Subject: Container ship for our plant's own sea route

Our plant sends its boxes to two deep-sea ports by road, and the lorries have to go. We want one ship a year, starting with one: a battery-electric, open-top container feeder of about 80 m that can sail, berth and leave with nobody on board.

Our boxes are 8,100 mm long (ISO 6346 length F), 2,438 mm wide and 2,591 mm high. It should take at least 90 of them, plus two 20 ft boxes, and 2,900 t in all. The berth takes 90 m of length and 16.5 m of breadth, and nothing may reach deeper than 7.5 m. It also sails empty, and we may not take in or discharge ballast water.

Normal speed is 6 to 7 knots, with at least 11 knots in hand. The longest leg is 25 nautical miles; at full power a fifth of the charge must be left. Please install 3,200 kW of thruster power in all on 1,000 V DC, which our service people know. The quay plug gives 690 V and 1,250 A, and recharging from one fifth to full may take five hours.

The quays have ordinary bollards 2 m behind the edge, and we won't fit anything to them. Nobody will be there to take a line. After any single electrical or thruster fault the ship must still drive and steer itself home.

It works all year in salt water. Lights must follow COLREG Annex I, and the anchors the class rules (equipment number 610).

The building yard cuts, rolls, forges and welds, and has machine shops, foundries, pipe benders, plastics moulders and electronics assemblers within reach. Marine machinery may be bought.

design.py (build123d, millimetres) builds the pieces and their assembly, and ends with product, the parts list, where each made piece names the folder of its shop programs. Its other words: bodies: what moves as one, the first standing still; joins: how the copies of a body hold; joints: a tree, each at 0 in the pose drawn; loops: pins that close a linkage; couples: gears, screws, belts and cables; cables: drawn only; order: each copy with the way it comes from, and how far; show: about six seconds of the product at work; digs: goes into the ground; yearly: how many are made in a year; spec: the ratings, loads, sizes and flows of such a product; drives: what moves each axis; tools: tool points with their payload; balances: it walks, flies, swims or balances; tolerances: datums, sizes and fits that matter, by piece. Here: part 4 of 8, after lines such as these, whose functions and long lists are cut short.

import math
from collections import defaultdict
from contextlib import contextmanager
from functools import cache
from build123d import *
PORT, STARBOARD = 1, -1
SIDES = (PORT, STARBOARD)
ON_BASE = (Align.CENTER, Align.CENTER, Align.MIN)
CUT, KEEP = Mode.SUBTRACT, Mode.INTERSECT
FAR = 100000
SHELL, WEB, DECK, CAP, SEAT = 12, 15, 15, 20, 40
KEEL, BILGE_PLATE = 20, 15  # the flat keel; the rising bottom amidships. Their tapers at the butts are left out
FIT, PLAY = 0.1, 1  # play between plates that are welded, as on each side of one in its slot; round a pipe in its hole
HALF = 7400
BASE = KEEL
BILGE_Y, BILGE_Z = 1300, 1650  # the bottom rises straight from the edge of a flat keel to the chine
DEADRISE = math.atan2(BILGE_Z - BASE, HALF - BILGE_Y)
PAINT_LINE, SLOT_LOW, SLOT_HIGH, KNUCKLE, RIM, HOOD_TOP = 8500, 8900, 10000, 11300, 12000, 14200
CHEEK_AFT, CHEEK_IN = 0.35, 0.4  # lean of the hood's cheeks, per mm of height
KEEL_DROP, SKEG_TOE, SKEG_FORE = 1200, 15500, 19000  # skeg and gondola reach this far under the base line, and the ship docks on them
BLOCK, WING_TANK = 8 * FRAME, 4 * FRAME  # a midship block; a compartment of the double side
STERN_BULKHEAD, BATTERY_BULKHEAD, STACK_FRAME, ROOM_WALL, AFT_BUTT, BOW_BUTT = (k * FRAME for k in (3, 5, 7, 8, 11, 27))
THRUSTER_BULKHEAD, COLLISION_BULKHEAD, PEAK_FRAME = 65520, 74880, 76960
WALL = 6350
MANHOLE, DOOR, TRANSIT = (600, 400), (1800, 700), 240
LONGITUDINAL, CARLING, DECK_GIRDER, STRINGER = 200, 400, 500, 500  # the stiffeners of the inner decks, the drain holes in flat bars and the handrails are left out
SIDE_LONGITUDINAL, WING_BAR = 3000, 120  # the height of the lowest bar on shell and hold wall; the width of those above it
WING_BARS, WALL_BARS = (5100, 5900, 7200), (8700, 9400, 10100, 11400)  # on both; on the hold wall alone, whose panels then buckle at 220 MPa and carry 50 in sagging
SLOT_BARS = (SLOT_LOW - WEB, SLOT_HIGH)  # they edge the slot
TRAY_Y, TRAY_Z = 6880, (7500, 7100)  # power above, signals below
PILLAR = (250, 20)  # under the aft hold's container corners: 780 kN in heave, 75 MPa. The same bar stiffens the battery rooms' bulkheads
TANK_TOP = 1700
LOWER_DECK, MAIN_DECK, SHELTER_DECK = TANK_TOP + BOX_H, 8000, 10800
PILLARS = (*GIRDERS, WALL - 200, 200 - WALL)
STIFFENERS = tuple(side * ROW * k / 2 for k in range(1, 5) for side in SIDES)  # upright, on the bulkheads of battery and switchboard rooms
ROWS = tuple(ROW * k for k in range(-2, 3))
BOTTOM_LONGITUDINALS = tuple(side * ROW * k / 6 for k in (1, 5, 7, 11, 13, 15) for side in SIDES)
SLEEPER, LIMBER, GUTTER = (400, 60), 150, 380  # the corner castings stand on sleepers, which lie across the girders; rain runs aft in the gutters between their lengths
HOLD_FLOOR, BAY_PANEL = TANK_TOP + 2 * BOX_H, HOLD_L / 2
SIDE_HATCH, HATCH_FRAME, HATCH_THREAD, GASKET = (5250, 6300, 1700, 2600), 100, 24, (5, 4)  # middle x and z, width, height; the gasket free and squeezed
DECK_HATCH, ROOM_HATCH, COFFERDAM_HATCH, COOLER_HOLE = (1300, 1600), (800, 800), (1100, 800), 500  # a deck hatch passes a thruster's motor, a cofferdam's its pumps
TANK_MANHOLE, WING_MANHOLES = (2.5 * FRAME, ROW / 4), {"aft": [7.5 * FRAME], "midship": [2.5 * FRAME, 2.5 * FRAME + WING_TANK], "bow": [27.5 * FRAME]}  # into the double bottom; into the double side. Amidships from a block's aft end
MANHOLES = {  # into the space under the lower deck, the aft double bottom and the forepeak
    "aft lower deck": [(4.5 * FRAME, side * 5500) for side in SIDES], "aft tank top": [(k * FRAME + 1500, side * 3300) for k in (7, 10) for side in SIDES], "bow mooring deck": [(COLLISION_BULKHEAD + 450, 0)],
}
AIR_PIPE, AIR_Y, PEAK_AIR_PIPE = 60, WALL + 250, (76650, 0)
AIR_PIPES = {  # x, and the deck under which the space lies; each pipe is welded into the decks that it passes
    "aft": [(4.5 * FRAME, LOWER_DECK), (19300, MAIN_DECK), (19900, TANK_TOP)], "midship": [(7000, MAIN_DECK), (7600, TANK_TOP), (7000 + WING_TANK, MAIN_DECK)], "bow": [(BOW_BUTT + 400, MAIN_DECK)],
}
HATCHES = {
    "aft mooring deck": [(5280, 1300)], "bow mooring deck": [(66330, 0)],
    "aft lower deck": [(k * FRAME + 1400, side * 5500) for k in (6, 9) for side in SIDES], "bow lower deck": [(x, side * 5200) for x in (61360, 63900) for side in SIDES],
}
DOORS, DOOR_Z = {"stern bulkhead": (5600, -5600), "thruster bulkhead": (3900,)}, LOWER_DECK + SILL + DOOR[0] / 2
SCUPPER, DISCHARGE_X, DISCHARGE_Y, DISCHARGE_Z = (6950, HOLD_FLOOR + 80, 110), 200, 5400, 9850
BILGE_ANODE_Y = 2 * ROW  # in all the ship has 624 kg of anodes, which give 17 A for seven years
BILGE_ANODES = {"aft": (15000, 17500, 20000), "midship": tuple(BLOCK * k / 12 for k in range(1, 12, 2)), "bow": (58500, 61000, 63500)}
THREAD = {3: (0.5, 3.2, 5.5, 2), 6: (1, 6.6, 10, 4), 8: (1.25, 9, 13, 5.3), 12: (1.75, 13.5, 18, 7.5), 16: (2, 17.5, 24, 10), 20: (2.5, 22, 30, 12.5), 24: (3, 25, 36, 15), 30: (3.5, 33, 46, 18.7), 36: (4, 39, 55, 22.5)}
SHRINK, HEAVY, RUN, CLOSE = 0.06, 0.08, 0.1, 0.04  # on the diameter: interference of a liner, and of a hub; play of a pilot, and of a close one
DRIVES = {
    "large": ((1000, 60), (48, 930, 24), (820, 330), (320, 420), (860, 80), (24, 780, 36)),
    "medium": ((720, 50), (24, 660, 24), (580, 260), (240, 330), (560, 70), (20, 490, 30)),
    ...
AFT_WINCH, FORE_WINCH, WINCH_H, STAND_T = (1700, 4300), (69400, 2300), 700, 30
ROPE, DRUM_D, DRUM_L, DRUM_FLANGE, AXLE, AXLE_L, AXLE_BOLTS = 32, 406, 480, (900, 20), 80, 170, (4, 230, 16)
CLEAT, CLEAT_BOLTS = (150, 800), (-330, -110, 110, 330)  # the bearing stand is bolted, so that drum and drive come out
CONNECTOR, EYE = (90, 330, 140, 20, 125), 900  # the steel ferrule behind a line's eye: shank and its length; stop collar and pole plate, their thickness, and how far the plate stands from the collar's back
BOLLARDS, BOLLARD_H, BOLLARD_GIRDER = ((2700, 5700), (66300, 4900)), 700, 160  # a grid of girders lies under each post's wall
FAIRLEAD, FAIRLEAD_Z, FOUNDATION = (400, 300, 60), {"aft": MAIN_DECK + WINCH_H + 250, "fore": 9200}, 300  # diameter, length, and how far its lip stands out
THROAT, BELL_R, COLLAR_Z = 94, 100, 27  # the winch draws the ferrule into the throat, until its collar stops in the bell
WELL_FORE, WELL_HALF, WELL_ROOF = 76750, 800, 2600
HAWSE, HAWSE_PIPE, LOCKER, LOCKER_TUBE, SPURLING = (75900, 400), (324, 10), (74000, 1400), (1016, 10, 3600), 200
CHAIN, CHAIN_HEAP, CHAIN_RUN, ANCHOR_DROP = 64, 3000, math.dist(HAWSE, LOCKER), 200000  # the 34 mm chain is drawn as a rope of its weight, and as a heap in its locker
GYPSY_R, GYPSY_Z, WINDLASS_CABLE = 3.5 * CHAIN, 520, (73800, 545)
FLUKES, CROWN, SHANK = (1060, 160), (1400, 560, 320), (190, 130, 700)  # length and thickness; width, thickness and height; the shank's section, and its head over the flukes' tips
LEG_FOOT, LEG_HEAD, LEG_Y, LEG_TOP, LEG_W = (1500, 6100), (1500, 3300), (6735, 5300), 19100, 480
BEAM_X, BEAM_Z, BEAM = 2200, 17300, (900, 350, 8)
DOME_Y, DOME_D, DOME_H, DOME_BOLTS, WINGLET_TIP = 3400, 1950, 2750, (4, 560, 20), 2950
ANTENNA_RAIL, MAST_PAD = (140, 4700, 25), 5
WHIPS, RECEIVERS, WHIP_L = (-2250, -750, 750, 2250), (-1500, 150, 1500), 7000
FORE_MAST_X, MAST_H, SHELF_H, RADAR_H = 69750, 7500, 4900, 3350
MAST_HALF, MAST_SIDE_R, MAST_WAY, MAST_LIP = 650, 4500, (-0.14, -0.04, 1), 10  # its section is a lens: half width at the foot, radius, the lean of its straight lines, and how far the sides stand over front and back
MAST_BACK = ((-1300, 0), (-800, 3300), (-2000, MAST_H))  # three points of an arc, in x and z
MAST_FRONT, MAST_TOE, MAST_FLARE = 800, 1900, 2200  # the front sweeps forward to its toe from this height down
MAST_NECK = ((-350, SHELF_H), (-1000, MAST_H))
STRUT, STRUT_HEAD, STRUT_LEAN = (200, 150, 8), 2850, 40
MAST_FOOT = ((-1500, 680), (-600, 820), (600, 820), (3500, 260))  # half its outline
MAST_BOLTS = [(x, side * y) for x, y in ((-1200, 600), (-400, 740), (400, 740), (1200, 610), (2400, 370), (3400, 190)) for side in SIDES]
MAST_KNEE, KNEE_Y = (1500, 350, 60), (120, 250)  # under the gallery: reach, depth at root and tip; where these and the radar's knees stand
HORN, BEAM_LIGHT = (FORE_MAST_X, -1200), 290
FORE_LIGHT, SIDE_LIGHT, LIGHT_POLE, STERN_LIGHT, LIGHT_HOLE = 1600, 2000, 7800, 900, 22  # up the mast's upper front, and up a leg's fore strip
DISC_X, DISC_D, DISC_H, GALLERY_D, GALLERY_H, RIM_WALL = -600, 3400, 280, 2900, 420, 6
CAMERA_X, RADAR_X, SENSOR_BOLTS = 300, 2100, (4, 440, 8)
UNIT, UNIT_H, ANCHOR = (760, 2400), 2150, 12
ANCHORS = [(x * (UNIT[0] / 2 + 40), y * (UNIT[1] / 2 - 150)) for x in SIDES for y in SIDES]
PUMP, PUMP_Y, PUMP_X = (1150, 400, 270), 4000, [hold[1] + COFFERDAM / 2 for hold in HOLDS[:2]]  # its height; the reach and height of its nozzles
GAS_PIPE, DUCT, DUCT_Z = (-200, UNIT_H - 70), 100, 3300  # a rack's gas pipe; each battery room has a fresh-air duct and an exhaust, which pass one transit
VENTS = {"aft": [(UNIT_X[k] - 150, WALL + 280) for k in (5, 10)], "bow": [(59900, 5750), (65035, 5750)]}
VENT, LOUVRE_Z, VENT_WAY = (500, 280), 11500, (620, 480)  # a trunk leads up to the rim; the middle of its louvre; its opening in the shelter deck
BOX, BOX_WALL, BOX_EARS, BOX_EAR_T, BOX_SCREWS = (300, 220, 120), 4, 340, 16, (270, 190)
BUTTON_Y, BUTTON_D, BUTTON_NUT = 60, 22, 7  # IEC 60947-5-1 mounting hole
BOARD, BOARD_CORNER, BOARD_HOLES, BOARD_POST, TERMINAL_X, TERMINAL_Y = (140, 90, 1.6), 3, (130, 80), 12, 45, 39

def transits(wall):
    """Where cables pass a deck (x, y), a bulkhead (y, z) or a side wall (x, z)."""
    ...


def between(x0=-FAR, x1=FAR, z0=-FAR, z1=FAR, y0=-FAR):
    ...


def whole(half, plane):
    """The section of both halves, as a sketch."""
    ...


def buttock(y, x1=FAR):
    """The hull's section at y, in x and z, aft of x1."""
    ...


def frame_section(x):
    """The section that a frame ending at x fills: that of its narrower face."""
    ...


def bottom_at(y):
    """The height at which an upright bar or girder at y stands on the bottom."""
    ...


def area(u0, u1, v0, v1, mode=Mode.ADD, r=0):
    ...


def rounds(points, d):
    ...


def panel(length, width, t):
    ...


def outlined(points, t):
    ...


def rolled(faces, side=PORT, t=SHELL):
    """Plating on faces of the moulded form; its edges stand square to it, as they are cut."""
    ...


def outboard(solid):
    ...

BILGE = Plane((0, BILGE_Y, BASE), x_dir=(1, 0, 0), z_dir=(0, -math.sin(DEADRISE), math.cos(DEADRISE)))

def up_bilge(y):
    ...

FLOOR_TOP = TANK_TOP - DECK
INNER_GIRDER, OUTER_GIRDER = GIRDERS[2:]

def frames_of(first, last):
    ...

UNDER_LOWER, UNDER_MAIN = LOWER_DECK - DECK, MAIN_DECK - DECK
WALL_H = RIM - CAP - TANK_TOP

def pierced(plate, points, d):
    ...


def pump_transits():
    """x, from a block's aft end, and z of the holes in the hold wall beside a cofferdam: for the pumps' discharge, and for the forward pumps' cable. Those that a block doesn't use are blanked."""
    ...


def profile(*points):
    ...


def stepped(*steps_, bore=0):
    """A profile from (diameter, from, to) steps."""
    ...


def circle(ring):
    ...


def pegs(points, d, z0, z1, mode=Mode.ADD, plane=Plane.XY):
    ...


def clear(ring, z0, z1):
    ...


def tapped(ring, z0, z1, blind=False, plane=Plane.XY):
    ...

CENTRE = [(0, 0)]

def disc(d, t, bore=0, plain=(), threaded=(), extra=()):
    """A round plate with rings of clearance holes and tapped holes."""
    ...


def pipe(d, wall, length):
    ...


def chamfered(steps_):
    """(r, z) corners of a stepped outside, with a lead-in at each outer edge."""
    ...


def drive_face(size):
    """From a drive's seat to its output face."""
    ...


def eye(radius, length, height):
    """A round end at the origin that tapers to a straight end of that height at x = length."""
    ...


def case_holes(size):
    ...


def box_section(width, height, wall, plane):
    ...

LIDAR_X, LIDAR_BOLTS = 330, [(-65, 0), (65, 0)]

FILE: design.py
def make_line_connector():
    """It is swaged on the line behind the eye; z points outboard from its collar. The long shank keeps its weight over the fairlead's throat."""
    d, length, plate_d, plate_t, reach = CONNECTOR
    with BuildPart() as ferrule:
        revolve(profile((0, -length), (d / 2 - 20, -length), (d / 2, 60 - length), (d / 2, 0), (plate_d / 2, 0), (plate_d / 2, plate_t), (ROPE, plate_t), (ROPE, reach - plate_t),
                        (plate_d / 2, reach - plate_t), (plate_d / 2, reach - 5), (plate_d / 2 - 5, reach), (0, reach)), Axis.Z)
    return ferrule.part


def make_lidar():
    with BuildPart() as lidar:
        with BuildSketch():
            SlotOverall(170, 100)
            rounds(LIDAR_BOLTS, THREAD[12][1])
        extrude(amount=10)
        pegs(CENTRE, 90, 10, 85)
    return lidar.part


DRUM_Z = drive_face("winch")
FAR_STAND = DRUM_Z + DRUM_L + 2 * DRUM_FLANGE[1] + 30
CLEAT_HOLES = [(WINCH_H - CAP - CLEAT[0] / 2, y) for y in CLEAT_BOLTS]


def winch_stand(drive):
    with BuildPart() as plate:
        with BuildSketch():
            add(eye(DRIVES["winch"][0][0] / 2 + 30 if drive else 180, WINCH_H - CAP, 900))
            if drive:
                case_holes("winch")
            else:
                rounds(CENTRE, AXLE + 20)
                rounds(circle(AXLE_BOLTS), AXLE_BOLTS[2])
                rounds(CLEAT_HOLES, THREAD[24][1])
        extrude(amount=STAND_T, dir=(0, 0, 1))
    return plate.part


def make_winch_cleat():
    with BuildPart() as cleat:
        with BuildSketch():
            area(WINCH_H - CAP - CLEAT[0], WINCH_H - CAP, -CLEAT[1] / 2, CLEAT[1] / 2)
            rounds(CLEAT_HOLES, 24)
        extrude(amount=STAND_T)
    return cleat.part


def make_winch_drive_stand(): return winch_stand(True)
def make_winch_bearing_stand(): return winch_stand(False)
def make_winch_bed(): return panel(FAR_STAND + 2 * STAND_T + 100, 1000, CAP)
def make_drum_barrel(): return pipe(DRUM_D, 12, DRUM_L)
def make_drum_drive_flange(): return disc(*DRUM_FLANGE, 0, [DRIVES["winch"][5]])
def make_drum_axle_flange(): return disc(*DRUM_FLANGE, AXLE + 0.2, extra=[(circle(DRIVES["winch"][5]), 56), ([((DRUM_D + ROPE) / 2 + 12, 0)], ROPE + 6)])  # the line's end is stoppered behind the small hole
def make_mooring_line(): return pipe(DRUM_D + 6 * ROPE, 3 * ROPE, DRUM_L)  # three layers, wound from flange to flange
def make_drum_bearing_inner(): return pipe(AXLE + 40, 20, 60)
def make_bollard_post(): return pipe(324, 12, BOLLARD_H)
def make_bollard_plate(): return disc(420, CAP)  # foot and cap


AXLE_STEPS = ((AXLE, 0, DRUM_FLANGE[1]), (AXLE + 16, DRUM_FLANGE[1], DRUM_FLANGE[1] + 30 + STAND_T), (AXLE + SHRINK, DRUM_FLANGE[1] + 30 + STAND_T, AXLE_L - 20))


def make_drum_axle():
    with BuildPart() as axle:
        revolve(profile((0, 0), *chamfered(AXLE_STEPS), (0, AXLE_STEPS[-1][2])), Axis.Z)
    return axle.part


def bell_mouth():
    """The fairlead's way, along z: a straight throat between two bells."""
    _, length, lip = FAIRLEAD
    bell = lambda z, way: [(THROAT / 2 + BELL_R - r, v) for r, v in crown(BELL_R, z, way, 4)]
    with BuildPart() as way:
        revolve(profile((0, lip - length), *bell(lip - length + BELL_R, -1)[::-1], *bell(lip - BELL_R, 1), (0, lip)), Axis.Z)
    return way.part


def make_stern_fairlead():
    """Its flange lies under z = 0, on the transom and between two stays."""
    d, length, lip = FAIRLEAD
    with BuildPart() as fairlead:
        pegs(CENTRE, d, lip - length, lip)
        with BuildSketch():
            RectangleRounded(2 * FOUNDATION - CAP - 2 * FIT, d + 120, 40)
        extrude(amount=-SEAT)
        add(bell_mouth(), mode=CUT)
    return fairlead.part


def make_bow_fairlead():
    (d, length, lip), foot = FAIRLEAD, MAIN_DECK - FAIRLEAD_Z["fore"]
    with BuildPart() as fairlead:
        pegs(CENTRE, d, lip - length, lip)
        with BuildSketch(Plane.YZ):
            Polygon((foot, -100), (foot, -700), (-d / 4, lip - length), (-d / 4, -100), align=None)
        extrude(amount=d / 2 + 50, both=True)
        add(bell_mouth(), mode=CUT)
    return fairlead.part


def make_drum_bearing_housing():
    with BuildPart() as housing:
        with BuildSketch():
            RectangleRounded(210, 210, 25)
        extrude(amount=22)
        pegs(CENTRE, 180, 22, 60)
        pegs(CENTRE, AXLE + 40.1, 0, 60, CUT)
        clear(AXLE_BOLTS, 0, 22)
    return housing.part


# ---------------------------------------------------------------- ground tackle

def make_hawse_pipe(): return pipe(*HAWSE_PIPE, UNDER_MAIN - WELL_ROOF - DECK)
def make_chain_locker(): return pipe(*LOCKER_TUBE)
def make_chain_locker_floor(): return disc(LOCKER_TUBE[0] + 40, CAP)
def make_anchor_chain(): return disc(LOCKER_TUBE[0] - 50, CHAIN_HEAP)


def make_anchor_well_roof():
    with BuildPart() as plate:
        with BuildSketch():
            area(COLLISION_BULKHEAD, WELL_FORE + WEB, -WELL_HALF - WEB, WELL_HALF + WEB)
            rounds([(HAWSE[0], side * HAWSE[1]) for side in SIDES], HAWSE_PIPE[0] - 2 * HAWSE_PIPE[1])
        extrude(amount=DECK)
    return plate.part


def well_wall(section, u0, u1):
    with BuildPart() as plate:
        with BuildSketch():
            add(section)
            area(u0, u1, 0, WELL_ROOF, KEEP)
        extrude(amount=WEB, dir=(0, 0, 1))
    return plate.part


def make_anchor_well_side(): return well_wall(buttock(WELL_HALF + WEB + 3 * FIT), COLLISION_BULKHEAD, WELL_FORE)
def make_anchor_well_end(): return well_wall(frame_section(WELL_FORE + WEB), -WELL_HALF - WEB, WELL_HALF + WEB)


def make_anchor():
    """Its flukes are balanced: it comes home with them upright, and their tips bear on z = 0."""
    (length, t), (width, depth, height) = FLUKES, CROWN
    with BuildPart() as anchor:
        with BuildSketch(Plane.YZ):
            Polygon((-t, -length), (-depth / 2, -length - height), (depth / 2, -length - height), (t, -length), align=None)
        extrude(amount=width / 2, both=True)
        with BuildSketch(Plane.XZ):
            Polygon((SHANK[0] * 0.7, -length), (width / 2, -length), (width / 2, -0.7 * length), (0.24 * width, 0), (0.2 * width, 0), align=None)
            mirror(about=Plane.YZ)
        extrude(amount=t / 2, both=True)
        with Locations((0, 0, -length)):
            Box(*SHANK[:2], length + SHANK[2], align=ON_BASE)
    return anchor.part


def make_chain_stopper():
    """Its roller leads the chain out of the hawse pipe at the origin, and on along x between its cheeks."""
    with BuildPart() as stopper:
        with BuildSketch(Plane.XZ):
            Polygon((200, 0), (800, 0), (800, GYPSY_Z + GYPSY_R + 120), (350, GYPSY_Z + GYPSY_R + 120), (60, GYPSY_Z + 80), (60, GYPSY_Z - 80), align=None)
        extrude(amount=130, both=True)
        with Locations((0, 0, SEAT)):
            Box(2000, 180, 2 * GYPSY_Z, align=ON_BASE, mode=CUT)
        pegs([(GYPSY_R, GYPSY_Z)], 2 * GYPSY_R - CHAIN, -90, 90, plane=Plane.XZ)
    return stopper.part


def make_windlass_case():
    with BuildPart() as case:
        with Locations((0, -GYPSY_Z, 350)):
            Box(700, GYPSY_Z + 310, 400, align=(Align.CENTER, Align.MIN, Align.CENTER))
        pegs(CENTRE, 320, 550, 1050)
        pegs(CENTRE, 160 + RUN, 150, 450, CUT)
    return case.part


def make_windlass_gypsy():
    with BuildPart() as gypsy:
        revolve(stepped((2 * GYPSY_R + 140, -110, -70), (2 * GYPSY_R - CHAIN, -70, 70), (2 * GYPSY_R + 140, 70, 110), (160, 110, 449.9)), Axis.Z)
    return gypsy.part


# ---------------------------------------------------------------- stern mast

LEG_LEAN = math.atan2(LEG_Y[0] - LEG_Y[1], LEG_TOP - RIM)
LEG_L = (LEG_TOP - RIM) / math.cos(LEG_LEAN) - SHELL * math.tan(LEG_LEAN)
LEG_SKEW = (LEG_W - 2 * SHELL) * math.tan(LEG_LEAN)
LEG_RAKE = math.atan2(LEG_FOOT[1] - LEG_HEAD[1], LEG_L)
BEAM_L = LEG_Y[0] - (BEAM_Z - RIM) * math.tan(LEG_LEAN) - LEG_W / 2 / math.cos(LEG_LEAN)


def make_leg_side():
    with BuildPart() as plate:
        with BuildSketch():
            Polygon((LEG_FOOT[0], 0), (LEG_FOOT[1], 0), (LEG_HEAD[1], LEG_L), (LEG_HEAD[0], LEG_L), align=None)
        extrude(amount=SHELL)
    return plate.part


def leg_strip(rake):
    length, skew, half = (LEG_L - 20) / math.cos(rake), LEG_SKEW / 2 / math.cos(rake), LEG_W / 2 - SHELL
    return outlined([(skew, -half), (length + skew, -half), (length - skew, half), (-skew, half)], SHELL)


def make_leg_aft_strip(): return leg_strip(0)
def make_leg_fore_strip(): return pierced(leg_strip(LEG_RAKE), [(SIDE_LIGHT, 0)], LIGHT_HOLE)
def make_winglet_knee(): return outlined([(0, 0), (-1500, 0), (-1500, -100), (900 * math.tan(LEG_LEAN), -900)], CAP)
def make_dome_post(): return pipe(324, 10, LEG_TOP - BEAM_Z - BEAM[1] / 2)


def make_winglet():
    with BuildPart() as plate:
        with BuildSketch():
            Polygon((LEG_HEAD[0], WINGLET_TIP), (BEAM_X + 500, WINGLET_TIP), (LEG_HEAD[1] + 20, LEG_Y[1] - 400), (LEG_HEAD[1] + 20, LEG_Y[1] + 280), (LEG_HEAD[0], LEG_Y[1] + 280), align=None)
            rounds([(BEAM_X + x, DOME_Y + y) for x, y in circle(DOME_BOLTS)], THREAD[DOME_BOLTS[2]][1])
            rounds([(BEAM_X, DOME_Y), (BEAM_X, LEG_Y[1])], 60)
        extrude(amount=SEAT, dir=(0, 0, 1))
    return plate.part


BEAM_HOLES = [(0, y) for y in sorted({abs(y) for y in (*WHIPS, *RECEIVERS, DOME_Y)})]


def make_crossbeam():
    """From the middle to the leg, against which it is mitred."""
    with BuildPart() as beam:
        extrude(box_section(*BEAM, Plane.XZ), amount=-BEAM_L - BEAM[1])
        split(bisect_by=Plane((0, BEAM_L, 0), z_dir=(0, -math.cos(LEG_LEAN), -math.sin(LEG_LEAN))))
        pegs(BEAM_HOLES, THREAD[24][1], BEAM[1] / 2 - BEAM[2], BEAM[1] / 2, CUT)
    return beam.part


def make_antenna_rail():
    with BuildPart() as rail:
        with BuildSketch():
            Rectangle(*ANTENNA_RAIL[:2])
            rounds([(0, y) for y in WHIPS + RECEIVERS], 24)
        extrude(amount=ANTENNA_RAIL[2])
    return rail.part


def crown(r, z, way=1, bands=12):
    """(r, z) points of a half ball about z, from its equator to its pole; it is drawn in bands."""
    return [(r * math.cos(a), z + way * r * math.sin(a)) for a in (math.pi / 2 * k / bands for k in range(bands))] + [(0, z + way * r)]


def make_satellite_dome():
    r = DOME_D / 2
    with BuildPart() as radome:
        revolve(profile((0, 0), (350, 0), (350, 250), (r - 150, 420), (r, 750), *crown(r, DOME_H - r)), Axis.Z)
        tapped(DOME_BOLTS, 0, 32)
    return radome.part


def make_whip_antenna():
    with BuildPart() as whip:
        revolve(stepped((24, -ANTENNA_RAIL[2], 0), (100, 0, 380), (54, 380, 2600), (38, 2600, 4800), (24, 4800, WHIP_L)), Axis.Z)
    return whip.part


def make_satellite_receiver():
    with BuildPart() as receiver:
        revolve(profile((0, -ANTENNA_RAIL[2]), (12, -ANTENNA_RAIL[2]), (12, 0), (45, 0), (45, 520), (190, 580), (190, 680), (90, 790), (0, 810)), Axis.Z)
    return receiver.part


# ---------------------------------------------------------------- fore mast

UPPER_FRONT = Vector(MAST_NECK[1][0] - MAST_NECK[0][0], 0, MAST_H - SHELF_H).normalized()
NECK_PLACE = Plane((MAST_NECK[0][0], 0, SHELF_H), x_dir=UPPER_FRONT, z_dir=(-UPPER_FRONT.Z, 0, UPPER_FRONT.X))
STRUT_RUN = Vector(math.sin(math.radians(STRUT_LEAN)), 0, -math.cos(math.radians(STRUT_LEAN)))
STRUT_L = -STRUT_HEAD / STRUT_RUN.Z


@cache
def mast_lens():
    """The port half of the room between the mast's two sides."""
    with BuildPart() as lens:
        with BuildSketch():
            for side, mode in zip(SIDES, (Mode.ADD, KEEP)):
                with Locations((0, side * (MAST_HALF - MAST_SIDE_R))):
                    Circle(MAST_SIDE_R, mode=mode)
            area(-FAR, FAR, -MAST_HALF / 2, FAR, KEEP)
        extrude(amount=Vector(MAST_WAY).length * MAST_H, dir=MAST_WAY)
        add(between(y0=0), mode=KEEP)
    return lens.part


def mast_profile(lip=0):
    """The mast as it is seen from abeam, drawn out athwartships."""
    back, (step_, head) = [(x - lip, z) for x, z in MAST_BACK], [(x + lip, z) for x, z in MAST_NECK]
    with BuildPart() as body:
        with BuildSketch(Plane.XZ):
            with BuildLine():
                ThreePointArc(*back)
                Polyline(back[2], head, step_, (MAST_FRONT + lip, SHELF_H), (MAST_FRONT + lip, MAST_FLARE))
                TangentArc((MAST_FRONT + lip, MAST_FLARE), (MAST_TOE + lip, 0), tangent=(0, -1))
                Line((MAST_TOE + lip, 0), back[0])
            make_face()
        extrude(amount=2 * MAST_HALF, both=True)
    return body.part


def mast_side(side):
    """Its square top edge leans with it, and ends under the gallery."""
    return rolled(outboard(mast_lens() & mast_profile(MAST_LIP) & between(z1=MAST_H - 5 * FIT)), side)


def mast_faces(way, z0, z1):
    """The faces of the mast's front (1) or back (-1) between two heights."""
    half = mast_lens().moved(Pos(Y=-FIT)) & mast_profile() & between(z0=z0, z1=z1, y0=0)
    return [f for f in (half + mirror(half, Plane.XZ)).faces() if abs(f.normal_at().Y) < 1e-6 and f.normal_at().X * way > 0.1]


def make_port_mast_side(): return mast_side(PORT)
def make_starboard_mast_side(): return mast_side(STARBOARD)
def make_mast_back(): return rolled(mast_faces(-1, SHELL / 2, MAST_H - SHELL / 2), t=-SHELL)


def make_mast_front():
    blank = rolled(mast_faces(1, SHELL, SHELF_H - SHELL), t=-SHELL)
    with BuildPart() as plate:
        add(blank)
        pegs([(0, RADAR_H - 200)], 33, 0, MAST_TOE, CUT, Plane.YZ)
    return plate.part


def make_mast_upper_front():
    face = mast_faces(1, SHELF_H + SHELL / 2, MAST_H - SHELL / 2)[0]
    with BuildPart() as plate:
        with BuildSketch():
            add(NECK_PLACE.to_local_coords(face))
            rounds([(FORE_LIGHT, 0)], LIGHT_HOLE)
        extrude(amount=SHELL, dir=(0, 0, 1))
    return plate.part


def make_camera_shelf():
    with BuildPart() as plate:
        with BuildSketch():
            add(whole([Pos(Y=-FIT, Z=-SHELF_H) * f for f in (Face.make_rect(FAR, FAR, Plane.XY.offset(SHELF_H)) & mast_lens() & between(y0=FIT)).faces()], Plane.XZ))
            area(MAST_NECK[0][0], MAST_FRONT, -MAST_HALF, MAST_HALF, KEEP)
            rounds([(CAMERA_X + x, y) for x, y in circle(SENSOR_BOLTS)], SENSOR_BOLTS[2])
            rounds([(CAMERA_X, 0)], 60)
        extrude(amount=SHELL, dir=(0, 0, 1))
    return plate.part


def make_mast_strut():
    """It runs along z, and is mitred to the mast's front and to its foot."""
    lean = math.radians(STRUT_LEAN)
    with BuildPart() as strut:
        extrude(box_section(*STRUT, Plane.XY.offset(-STRUT[0])), amount=STRUT_L + 2 * STRUT[0])
        split(bisect_by=Plane((0, 0, 0), z_dir=(math.cos(lean), 0, math.sin(lean))))
        split(bisect_by=Plane((0, 0, STRUT_L), z_dir=(math.sin(lean), 0, -math.cos(lean))))
    return strut.part


def make_gallery_knee():
    reach, root, tip = MAST_KNEE
    return outlined([(0, 0), (-root * UPPER_FRONT.X / UPPER_FRONT.Z, -root), (reach, -tip), (reach, 0)], SHELL)


def make_radar_knee(): return outlined([(0, 0), (0, -700), (RADAR_X - 550, -120), (RADAR_X - 550, 0)], SHELL)
def make_gallery_floor(): return disc(GALLERY_D, SHELL, extra=[([(-900, 0)], 100)])
def make_gallery_wall(): return pipe(GALLERY_D - 20, RIM_WALL, GALLERY_H)
def make_disc_rim(): return pipe(DISC_D - 20, RIM_WALL, DISC_H)
def make_disc_plate(): return disc(DISC_D, SHELL, 60, (), [SENSOR_BOLTS])


def mast_foot(t):
    with BuildPart() as plate:
        with BuildSketch():
            Polygon(*[(x, -y) for x, y in MAST_FOOT], *MAST_FOOT[::-1], align=None)
            rounds(MAST_BOLTS, THREAD[20][1])
            rounds(CENTRE, TRANSIT)
        extrude(amount=t)
    return plate.part


def make_mast_foot(): return mast_foot(CAP)
def make_mast_pad(): return mast_foot(MAST_PAD)  # keeps the aluminium off the steel


def make_radar_shelf():
    with BuildPart() as plate:
        with BuildSketch():
            add(eye(KNEE_Y[1] + 70, RADAR_X - MAST_FRONT, 2 * KNEE_Y[1] + 140))
            rounds(circle(SENSOR_BOLTS), SENSOR_BOLTS[2])
            rounds(CENTRE, 60)
        extrude(amount=SHELL, dir=(0, 0, 1))
    return plate.part


def sensor_base(height, socket):
    with BuildPart() as base:
        revolve(profile((0, 0), (245, 0), (245, 13), (190, 13), (170, height), (0, height)), Axis.Z)
        clear(SENSOR_BOLTS, 0, 13)
        if socket:
            pegs(CENTRE, 100 + RUN, height - 100, height, CUT)
    return base.part


RADAR_BASE, CAMERA_BASE = 520, 480


def make_radar_gear(): return sensor_base(RADAR_BASE, True)
def make_camera_base(): return sensor_base(CAMERA_BASE, True)
def make_masthead_lidar(): return sensor_base(380, False)


def make_radar_antenna():
    with BuildPart() as antenna:
        pegs(CENTRE, 100, -99.9, 80)
        with BuildSketch(Plane.XZ):
            with Locations((0, 160)):
                SlotOverall(320, 180)
        extrude(amount=1200, both=True)
    return antenna.part


def make_camera_ball():
    with BuildPart() as ball:
        revolve(profile(*crown(300, 320, -1, 8)[::-1], *crown(300, 640, 1, 8)), Axis.Z)
        pegs(CENTRE, 100, -99.9, 80)
        pegs([(-90, 520), (90, 520)], 130, 240, 320, CUT, Plane.YZ)
    return ball.part


# ---------------------------------------------------------------- bought electrics

def plinth():
    with BuildSketch() as base:
        Rectangle(UNIT[0] + 160, UNIT[1])
        rounds(ANCHORS, THREAD[ANCHOR][1])
    return base.sketch


def make_battery_string():
    """51 modules and their controller in a rack, with the gas pipe on top. The modules go in through the hatch when the welding is done."""
    with BuildPart() as rack:
        extrude(plinth(), amount=CAP)
        Box(UNIT[0] - 80, UNIT[1], UNIT_H - 100, align=ON_BASE)
        with BuildSketch(Plane.YZ):
            with Locations((0, UNIT_H / 2)), GridLocations(390, 215, 6, 9):
                Rectangle(350, 190)
        extrude(amount=UNIT[0] / 2)
        pegs([GAS_PIPE], DUCT, -UNIT[1] / 2, UNIT[1] / 2, plane=Plane.XZ)
    return rack.part


def cabinet(doors):
    width = UNIT[1] / doors
    with BuildPart() as row:
        extrude(plinth(), amount=CAP)
        Box(UNIT[0] - 40, UNIT[1], UNIT_H, align=ON_BASE)
        with BuildSketch(Plane.YZ):
            with Locations((0, UNIT_H / 2 + 40)), GridLocations(width, 0, doors, 1):
                Rectangle(width - 30, UNIT_H - 160)
        extrude(amount=UNIT[0] / 2)
        with BuildSketch(Plane.YZ.offset(UNIT[0] / 2)):
            with Locations((0, 400)), GridLocations(width, 70, doors, 3):
                Rectangle(width - 200, 30)
        extrude(amount=-15, mode=CUT)
    return row.part


def skid(count, d, height):
    with BuildPart() as unit:
        extrude(plinth(), amount=CAP)
        spots = [(0, (k - (count - 1) / 2) * (UNIT[1] - 400) / count) for k in range(count)]
        pegs(spots, d, CAP, height)
        pegs(spots, d / 4, height, height + 150)
        pegs([(0, height + 150)], d / 3, -UNIT[1] / 2, UNIT[1] / 2, plane=Plane.XZ)
        with Locations(*[(0, side * (UNIT[1] / 2 - 60), CAP) for side in SIDES]):
            Box(UNIT[0] - 100, 120, height + 300, align=ON_BASE)
    return unit.part


def make_motor_inverter(): return cabinet(3)
def make_auxiliary_converter(): return cabinet(4)
def make_shore_converter(): return cabinet(4)
def make_switchboard(): return cabinet(4)
def make_navigation_rack(): return cabinet(4)
def make_transformer(): return skid(3, 600, 1400)
def make_cooling_skid(): return skid(4, 420, 1100)
def make_fire_suppression_skid(): return skid(6, 300, 1600)


def make_bilge_pump():
    height, nozzle, nozzle_z = PUMP
    with BuildPart() as pump:
        Box(600, 700, 25, align=ON_BASE)
        revolve(stepped((300, 25, 160), (520, 160, 380), (240, 380, 560), (380, 560, height)), Axis.Z)
        pegs([(0, nozzle_z)], 160, -nozzle, nozzle, plane=Plane.XZ)
    return pump.part


def make_vent_head():
    """A trunk with a wall down its middle. Fresh air enters by the louvre, which faces +y; the exhaust leaves by a flap that lies flush in the rim."""
    height = RIM - CAP - MAIN_DECK
    with BuildPart() as head:
        Box(*VENT, height, align=ON_BASE)
        pegs(CENTRE, TRANSIT, 0, 100, CUT)
        pegs(CENTRE, TRANSIT - 4 * PLAY, height, height + CAP)
        with BuildSketch(Plane.ZX.offset(VENT[1] / 2)):
            with Locations((LOUVRE_Z - MAIN_DECK, 0)), GridLocations(70, 0, 5, 1):
                Rectangle(40, VENT[0] - 80)
        extrude(amount=-40, mode=CUT)
    return head.part


def make_air_pipe_head():
    with BuildPart() as head:
        revolve(stepped((160, 0, 12), (AIR_PIPE + 16, 12, 1000), (200, 1000, 1200)), Axis.Z)
        pegs(CENTRE, AIR_PIPE + 2 * PLAY, 0, 1000, CUT)
    return head.part


def make_drain_flap():
    """The flap is drawn shut, in one with its frame."""
    with BuildPart() as flap:
        with BuildSketch(Plane.YZ):
            area(-GUTTER / 2 - 50, GUTTER / 2 + 50, 0, LIMBER + 50)
        extrude(amount=-SEAT)
        with BuildSketch(Plane.YZ):
            area(-GUTTER / 2, GUTTER / 2, 0, LIMBER)
        extrude(amount=SHELL - SEAT, mode=CUT)
    return flap.part


def lantern(z):
    return stepped((170, z, z + 80), (140, z + 80, z + 240), (170, z + 240, z + 270))


def make_aft_masthead_light():
    """The stern light stands on an arm of its pole."""
    with BuildPart() as stern_light:
        revolve(lantern(STERN_LIGHT), Axis.Z)
    with BuildPart() as light:
        Box(280, 400, CAP, align=ON_BASE)
        revolve(stepped((114, CAP, 2600), (76, 2600, 5400), (48, 5400, LIGHT_POLE)), Axis.Z)
        revolve(lantern(LIGHT_POLE), Axis.Z)
        with Locations((-BEAM_LIGHT, 0, STERN_LIGHT - 30)):
            Box(2 * BEAM_LIGHT, 80, 60)
        with Locations((-2 * BEAM_LIGHT, 0, 0)):
            add(stern_light.part)
    return light.part


def bracket_light(normal):
    """It stands upright ahead of a leaning wall through the origin, to which its bracket is cut."""
    reach = 220
    with BuildPart() as light:
        revolve(lantern(30), Axis.Z)
    with BuildPart() as unit:
        Box(2 * (reach + 100), 200, 60)
        with Locations((reach, 0, 0)):
            add(light.part)
        split(bisect_by=Plane((0, 0, 0), z_dir=normal))
    return unit.part


def leg_ways(side):
    """Up a mast leg, and outward from it; up its fore strip."""
    up, out = Vector(0, -side * math.sin(LEG_LEAN), math.cos(LEG_LEAN)), Vector(0, side * math.cos(LEG_LEAN), math.sin(LEG_LEAN))
    return up, out, up * math.cos(LEG_RAKE) - Vector(math.sin(LEG_RAKE), 0, 0), up * math.sin(LEG_RAKE) + Vector(math.cos(LEG_RAKE), 0, 0)


STRIP_FACE = leg_ways(PORT)[3]


def make_fore_masthead_light(): return bracket_light((UPPER_FRONT.Z, 0, -UPPER_FRONT.X))
def make_side_light(): return bracket_light((math.hypot(STRIP_FACE.X, STRIP_FACE.Y), 0, STRIP_FACE.Z))


def make_horn():
    with BuildPart() as horn:
        Box(200, 200, 230, align=ON_BASE)
        with BuildSketch(Plane.XY.offset(150)):
            Polygon((100, 0), (100, 30), (380, 60), (480, 120), (470, 120), (370, 50), (370, 0), align=None)
        revolve(axis=Axis((0, 0, 150), (1, 0, 0)))
    return horn.part


def make_hydraulic_power_pack():
    with BuildPart() as pack:
        Box(900, 700, 600, align=ON_BASE)
        pegs([(-220, 0), (220, 0)], 280, 600, 1100)
    return pack.part


def make_box_cooler():
    with BuildPart() as chest:
        Box(900, 700, 900, align=ON_BASE)
        pegs(CENTRE, COOLER_HOLE, 0, 40, CUT)
    return chest.part


def make_shore_inlet():
    with BuildPart() as inlet:
        Box(600, 500, 1000, align=ON_BASE)
        pegs(CENTRE, TRANSIT + 60, 0, 100, CUT)
        pegs([(0, 700)], 260, 0, -420, plane=Plane.YZ)
    return inlet.part


def make_transit_seal():
    """The filler that is packed round the cables isn't drawn."""
    with BuildPart() as seal:
        revolve(stepped((TRANSIT + 1, -30, 10), bore=TRANSIT - 26), Axis.Z)
    return seal.part


def make_storm_valve():
    with BuildPart() as valve:
        revolve(stepped((SCUPPER[2], WALL - HALF - SHELL, 0), (400, 0, 15), bore=SCUPPER[2] - 16), Axis.Z)
        split(bisect_by=Plane.ZX.offset(HOLD_FLOOR + 5 - SCUPPER[1]))
    return valve.part


def make_watertight_door():
    """The leaf is drawn shut, in one with its frame."""
    with BuildPart() as door:
        for margin, t in ((160, 15), (60, 70)):
            with BuildSketch():
                SlotOverall(DOOR[0] + margin, DOOR[1] + margin, rotation=90)
            extrude(amount=t)
        pegs(CENTRE, 60, 70, 120)
        pegs(CENTRE, 340, 120, 145)
    return door.part


RUNG = 280


def rungs(x, length):
    with BuildSketch(Plane.YZ.offset(x), mode=Mode.PRIVATE) as outline:
        area(-225, 225, -length, 0)
        for z in range(0, length, RUNG):
            area(-200, 200, 25 - z - RUNG, -z, CUT)
    extrude(outline.sketch, amount=30)


LADDER = 9  # rungs


def make_ladder():
    with BuildPart() as unit:
        rungs(-30, LADDER * RUNG)
        with BuildSketch():
            area(-30, 150, -225, 225)
        extrude(amount=SHELL)
    return unit.part


def make_manhole_cover():
    """Ring, gasket, studs and lid are drawn in one."""
    with BuildPart() as cover:
        with BuildSketch():
            SlotOverall(MANHOLE[0] + 160, MANHOLE[1] + 160)
        extrude(amount=SEAT)
        with BuildSketch():
            SlotOverall(*MANHOLE)
        extrude(amount=SEAT - SHELL, mode=CUT)
    return cover.part


def hatch(size, coaming, steps_):
    """The lid is drawn shut, in one with its coaming and ladder."""
    with BuildPart() as unit:
        for margin, z0, z1 in ((120, 0, 12), (30, 12, coaming), (90, coaming, coaming + 30)):
            with BuildSketch(Plane.XY.offset(z0)):
                RectangleRounded(size[0] + margin, size[1] + margin, 100 + margin / 2)
            extrude(amount=z1 - z0)
        rungs(size[0] / 2 - 180, steps_ * RUNG)
    return unit.part


def make_deck_hatch(): return hatch(DECK_HATCH, 450, 12)
def make_room_hatch(): return hatch(ROOM_HATCH, 100, 8)
def make_cofferdam_hatch(): return hatch(COFFERDAM_HATCH, 30, 36)


def corners(size):
    return [(x * size[0] / 2, y * size[1] / 2) for x in SIDES for y in SIDES]


def make_control_box():
    with BuildPart() as box:
        with BuildSketch():
            RectangleRounded(BOX_EARS + 40, 60, 10)
            rounds([(side * BOX_EARS / 2, 0) for side in SIDES], THREAD[12][1])
        extrude(amount=BOX_EAR_T)
        with BuildSketch():
            RectangleRounded(*BOX[:2], 12)
        extrude(amount=BOX[2])
        with BuildSketch(Plane.XY.offset(BOX_WALL)):
            RectangleRounded(BOX[0] - 2 * BOX_WALL, BOX[1] - 2 * BOX_WALL, 8)
            rounds(corners(BOX_SCREWS), 28)
        extrude(amount=BOX[2], mode=CUT)
        pegs(corners(BOARD_HOLES), 6, BOX_WALL, BOARD_POST)
        pegs(corners(BOARD_HOLES), 3, BOX_WALL, BOARD_POST, CUT)
        pegs(corners(BOX_SCREWS), 6, BOX[2] - 16, BOX[2], CUT)
        pegs([(side * TERMINAL_X, 40) for side in SIDES], 25, BOX[1] / 2 - 10, BOX[1] / 2, CUT, Plane.XZ)
    return box.part


def make_control_box_lid():
    with BuildPart() as lid:
        with BuildSketch():
            RectangleRounded(*BOX[:2], 12)
            rounds(corners(BOX_SCREWS), THREAD[6][1])
            rounds([(0, BUTTON_Y)], BUTTON_D + 0.4)
        extrude(amount=BOX_WALL)
    return lid.part


def make_emergency_stop_button():
    with BuildPart() as button:
        revolve(stepped((BUTTON_D, -45, 0), (30, 0, 18), (40, 18, 32)), Axis.Z)
        chamfer(button.edges().group_by(Axis.Z)[-1], 5)
    return button.part


def make_button_lock_nut():
    with BuildPart() as nut:
        with BuildSketch():
            RegularPolygon(14, 6, major_radius=False)
            Circle(BUTTON_D / 2, mode=CUT)
        extrude(amount=BUTTON_NUT)
    return nut.part


def make_stop_board():
    with BuildPart() as board:
        with BuildSketch():
            RectangleRounded(*BOARD[:2], BOARD_CORNER)
            rounds(corners(BOARD_HOLES), THREAD[3][1])
        extrude(amount=BOARD[2])
    return board.part


# ---------------------------------------------------------------- where each copy goes, in the order of assembly

UP, DOWN, FORE, AFT = (0, 0, 1), (0, 0, -1), (1, 0, 0), (-1, 0, 0)
places, bodies, joins, steps = defaultdict(list), {"hull": []}, [], [[]]
joints, drives, couples, loops, tools, cables = [], [], [], [], [], []
LIFT, DOCKED = 24000, Pos(Z=KEEL_DROP)  # the ship stands on skeg and gondola
HATCH_SEAT = Plane((SIDE_HATCH[0], -HALF - SHELL, SIDE_HATCH[1]), x_dir=(1, 0, 0), z_dir=(0, -1, 0)).location


def flat(names):
    return [names] if isinstance(names, str) else [name for item in names for name in flat(item)]


def join(names, others, how="weld"):
    joins.extend([a, b, how] for a in flat(names) for b in flat(others))


def copy(piece, place, body="hull"):
    places[piece].append(place)
    name = f"{piece}-{len(places[piece])}"
    bodies.setdefault(body, []).append(name)
    return name


def step(names, way, travel, path=None):
    how = {"path": [list(Vector(v)) for v in path]} if path else {"from": list(Vector(way)), "travel": travel}
    steps[-1].append({"put": flat(names), **(how if steps[-1] else {})})


def put(piece, where, way=UP, travel=LIFT, body="hull", weld=(), path=None):
    """One step: a copy at each place, welded to the copies named."""
    names = [copy(piece, place, body) for place in (where if isinstance(where, list) else [where])]
    step(names, way, travel, path)
    join(names, weld)
    return names if isinstance(where, list) else names[0]


@contextmanager
def group(name, way=UP, travel=LIFT, path=None):
    steps.append([])
    yield
    own = steps.pop()
    first = not any("put" in s for s in steps[-1])
    steps[-1].append({"group": name, "steps": own})
    step("@" + name, way, travel, path)
    if first:
        steps[-1][-1] = {"put": ["@" + name]}


def level(z, x=0, y=0, t=DECK, side=PORT):
    """A deck plate with its top at z; to starboard it is turned over."""
    return Pos(x, y, z - t) if side == PORT else Pos(x, -y, z) * Rot(180, 0, 0)


def across(x, y=0, z=0, side=PORT, t=WEB):
    """A transverse plate with its fore face at x; to starboard it is turned round."""
    return Plane((x - t if side == PORT else x, side * y, z), x_dir=(0, side, 0), z_dir=(side, 0, 0)).location


def along(y, x=0, z=0, t=WEB):
    """A fore-and-aft plate with its middle at y."""
    return Plane((x, y + t / 2, z), x_dir=(1, 0, 0), z_dir=(0, -1, 0)).location


def fore_end(x):
    """A hold bulkhead, turned over, ahead of x."""
    return across(x + WEB, WALL, TANK_TOP + WALL_H) * Rot(0, 0, 180)


def outside(side, x=0, z=0):
    return along(side * (HALF + SHELL / 2), x, z, SHELL)


def inside(side, x=0, z=0):
    return along(side * (WALL + SHELL / 2), x, z, SHELL)


def rising(side, x=0, t=SHELL):
    """A plate of the rising bottom; to starboard it is turned over."""
    return Pos(X=x) * (BILGE.location * Pos(Z=-t) if side == PORT else Plane((0, -BILGE_Y, BASE), x_dir=(1, 0, 0), z_dir=(0, BILGE.z_dir.Y, -BILGE.z_dir.Z)).location)


def on_bilge(side, x, y):
    """On the inside of the rising bottom."""
    return Pos(x, side * BILGE_Y, BASE) * Rot(side * math.degrees(DEADRISE), 0, 0) * Pos(Y=side * up_bilge(y))


def bilge_anodes(where, side, plate, t, x0=0):
    put("Anode", [on_bilge(side, x0 + x, BILGE_ANODE_Y) * Pos(Z=-t) * Rot(180, 0, 0) for x in BILGE_ANODES[where]], DOWN, 500, weld=plate)


def gunwale(side, x):
    out = Vector(0, side, CHEEK_IN).normalized()
    return Plane(Vector(x, side * HALF, KNUCKLE) + out * SHELL * (side == PORT), x_dir=(1, 0, 0), z_dir=-out * side).location


def abeam(side, up=0):
    return (0, side, up)


def handed(side, piece):
    return ("Port " if side == PORT else "Starboard ") + piece


def seal(plate, holes, way, t=WEB):
    """Transit seals, pushed in from the side that way points to; holes: places on the plate's first face, with z through it."""
    middles = [(hole * Pos(Z=t / 2)).position for hole in holes]
    join(put("Transit seal", [Plane(p + Vector(way) * (t / 2), z_dir=way).location for p in middles], way, 100), plate, "press")

def close_deck(plate, name, z):
    seal(plate, [level(z, x, y) for x, y in transits(name)], UP if "lower" in name else DOWN, DECK)
    put("Room hatch" if "lower" in name else "Deck hatch", [Pos(x, y, z) for x, y in HATCHES[name]], weld=plate)


def close_wall(plate, name, x):
    seal(plate, [across(x, y, z) for y, z in transits(name)], FORE)
    if name in DOORS:
        put("Watertight door", [across(x + WEB, y, DOOR_Z) for y in DOORS[name]], FORE, 300, weld=plate)


def both_girders(title, x=0):
    return [put(f"{title} {which} girder".strip().capitalize(), [along(side * y, x) for side in SIDES]) for which, y in (("inner", INNER_GIRDER), ("outer", OUTER_GIRDER))]


def stiffen(piece, x, z, bulkhead, ys=STIFFENERS):
    put(piece, [along(y, x, z) for y in ys], weld=bulkhead)


def pillars(x, z, faces, plate, sides=SIDES, ys=PILLARS):
    """On the fore (1) or aft (-1) face of the plate that ends at x."""
    return put("Hold pillar", [along(y, x if face > 0 else x - WEB - PILLAR[0], z, PILLAR[1]) for face in faces for y in ys if math.copysign(1, y) in sides], weld=plate)


def on_wall(heights, x, side):
    """Level bars on the outer face of a hold wall."""
    return [level(z + WEB, x, WALL + SHELL, WEB, side) for z in heights]


def on_shell(heights, x, side, width=WING_BAR):
    return [level(z + WEB, x, HALF - width, WEB, side) for z in heights]


def vent_heads(where, side, deck):
    put("Vent head", [Pos(x, side * y, MAIN_DECK) * Rot(0, 0, 90 - 90 * side) for x, y in VENTS[where]], weld=deck)


def close_wing(where, side, deck, way, x0=0):
    put("Manhole cover", [Pos(x0 + x, side * TRAY_Y, MAIN_DECK) for x in WING_MANHOLES[where]], way, 3000, weld=deck)
    put("Air pipe head", [Pos(x0 + x, side * AIR_Y, MAIN_DECK) for x, _ in AIR_PIPES[where]], way, 3000, weld=deck)


def close_manholes(deck, name, z):
    put("Manhole cover", [Pos(x, y, z) for x, y in MANHOLES[name]], weld=deck)


def midship_block(x):
    stations, ends = [x + f for f in frames_of(1, 8)], (x + WING_TANK, x + BLOCK)
    seams = {}
    bottom = put("Bottom panel", Pos(x, -BILGE_Y, 0))
    put("Longitudinal", [along(y, x, BASE) for y in BOTTOM_LONGITUDINALS[:2]], weld=bottom)
    girders = both_girders("", x - AFT_BUTT)
    join(girders[0], bottom)
    floors = put("Floor", [across(f) for f in stations], weld=girders)
    put("Longitudinal", [along(y, x, bottom_at(y)) for y in BOTTOM_LONGITUDINALS[2:]], DOWN, 3000, weld=floors[::4])
    bilges = [put("Bilge strake", rising(side, x, BILGE_PLATE), abeam(side, -4), 3000, weld=floors) for side in SIDES]
    for side, plate in zip(SIDES, bilges):
        bilge_anodes("midship", side, plate, BILGE_PLATE, x)
    bars = put("Longitudinal", [along(y, x, FLOOR_TOP - LONGITUDINAL) for y in ROWS], weld=floors[::4])
    top = put("Tank top", level(TANK_TOP, x), weld=[floors, girders, bars])
    put("Manhole cover", Pos(x + TANK_MANHOLE[0], TANK_MANHOLE[1], TANK_TOP), weld=top)
    for side in SIDES:
        margin = put("Margin plate", level(TANK_TOP, x, WALL, side=side), weld=[floors, top])
        webs = [put("Side tight web" if f in ends else "Side web", across(f, side=side), weld=margin) for f in stations]
        for f in ends:
            seal(webs[stations.index(f)], [across(f, side * TRAY_Y, z) for z in TRAY_Z], AFT)
        decks = put("Side deck", [level(z, x, side=side) for z in (LOWER_DECK, MAIN_DECK, SHELTER_DECK)], path=[abeam(-2000 * side), (0, 0, LIFT)], weld=webs[::2])
        close_wing("midship", side, decks[1], abeam(side), x)
        stiffeners = put("Longitudinal", on_shell([SIDE_LONGITUDINAL], x, side, LONGITUDINAL), abeam(side), 2000, weld=webs[::4])
        stiffeners += put("Wing bar", on_shell(WING_BARS, x, side), abeam(side), 2000, weld=webs[1])
        edges = put("Wing bar", on_shell(SLOT_BARS, x, side), abeam(side), 2000)
        wall_bars = [put(piece, on_wall(heights, x, side), path=[abeam(-2000 * side), (0, 0, LIFT)], weld=webs[1]) for piece, heights in (("Longitudinal", [SIDE_LONGITUDINAL]), ("Wing bar", WING_BARS + WALL_BARS))]
        wall = put("Hold wall", inside(side, x, TANK_TOP), path=[abeam(-2000 * side), (0, 0, LIFT)], weld=[margin, webs, decks, wall_bars])
        seal(wall, [inside(side, x + u, z) for u, z in pump_transits()], abeam(-side), SHELL)
        cap = put("Rim cap", level(RIM, x, WALL, CAP, side), weld=[wall, webs[::2]])
        shell = put("Side panel", outside(side, x, BILGE_Z), abeam(side), 2000, weld=[webs, margin, decks[:2], stiffeners])
        bulwark = put("Bulwark strake", outside(side, x, PAINT_LINE), abeam(side), 2000, weld=[shell, webs[::2], edges[0]])
        sheer = put("Sheer strake", outside(side, x, SLOT_HIGH), abeam(side), 2000, weld=[webs, decks[2], edges[1]])
        put("Gunwale strake", gunwale(side, x), abeam(side), 2000, weld=webs)
        seams[side] = dict(shell=shell, sheer=sheer, cap=cap, wall=wall, bilge=bilges[side == STARBOARD])
    return dict(bottom=bottom, top=top, **{f"{k} {side}": v for side in SIDES for k, v in seams[side].items()})


def butt(one, other):
    for key in one.keys() & other.keys():
        join(one[key], other[key])


def bollard_grid(girder, depth, x0, bollard, frames):
    """Two girders from frame to frame under each bollard, and two carlings between them."""
    (x, y), grid = bollard, []
    for side in SIDES:
        grid += put(girder, [along(side * y + k * BOLLARD_GIRDER, x0, UNDER_MAIN - depth, CAP) for k in SIDES], weld=frames)
        put("Bollard carling", [across(x + k * BOLLARD_GIRDER + CAP / 2, side * y - BOLLARD_GIRDER + CAP / 2, UNDER_MAIN - CARLING, t=CAP) for k in SIDES], weld=grid[-2:])
    return grid


ROOM_FRAMES = {STACK_FRAME: "Stack frame", ROOM_WALL: "Room wall"}
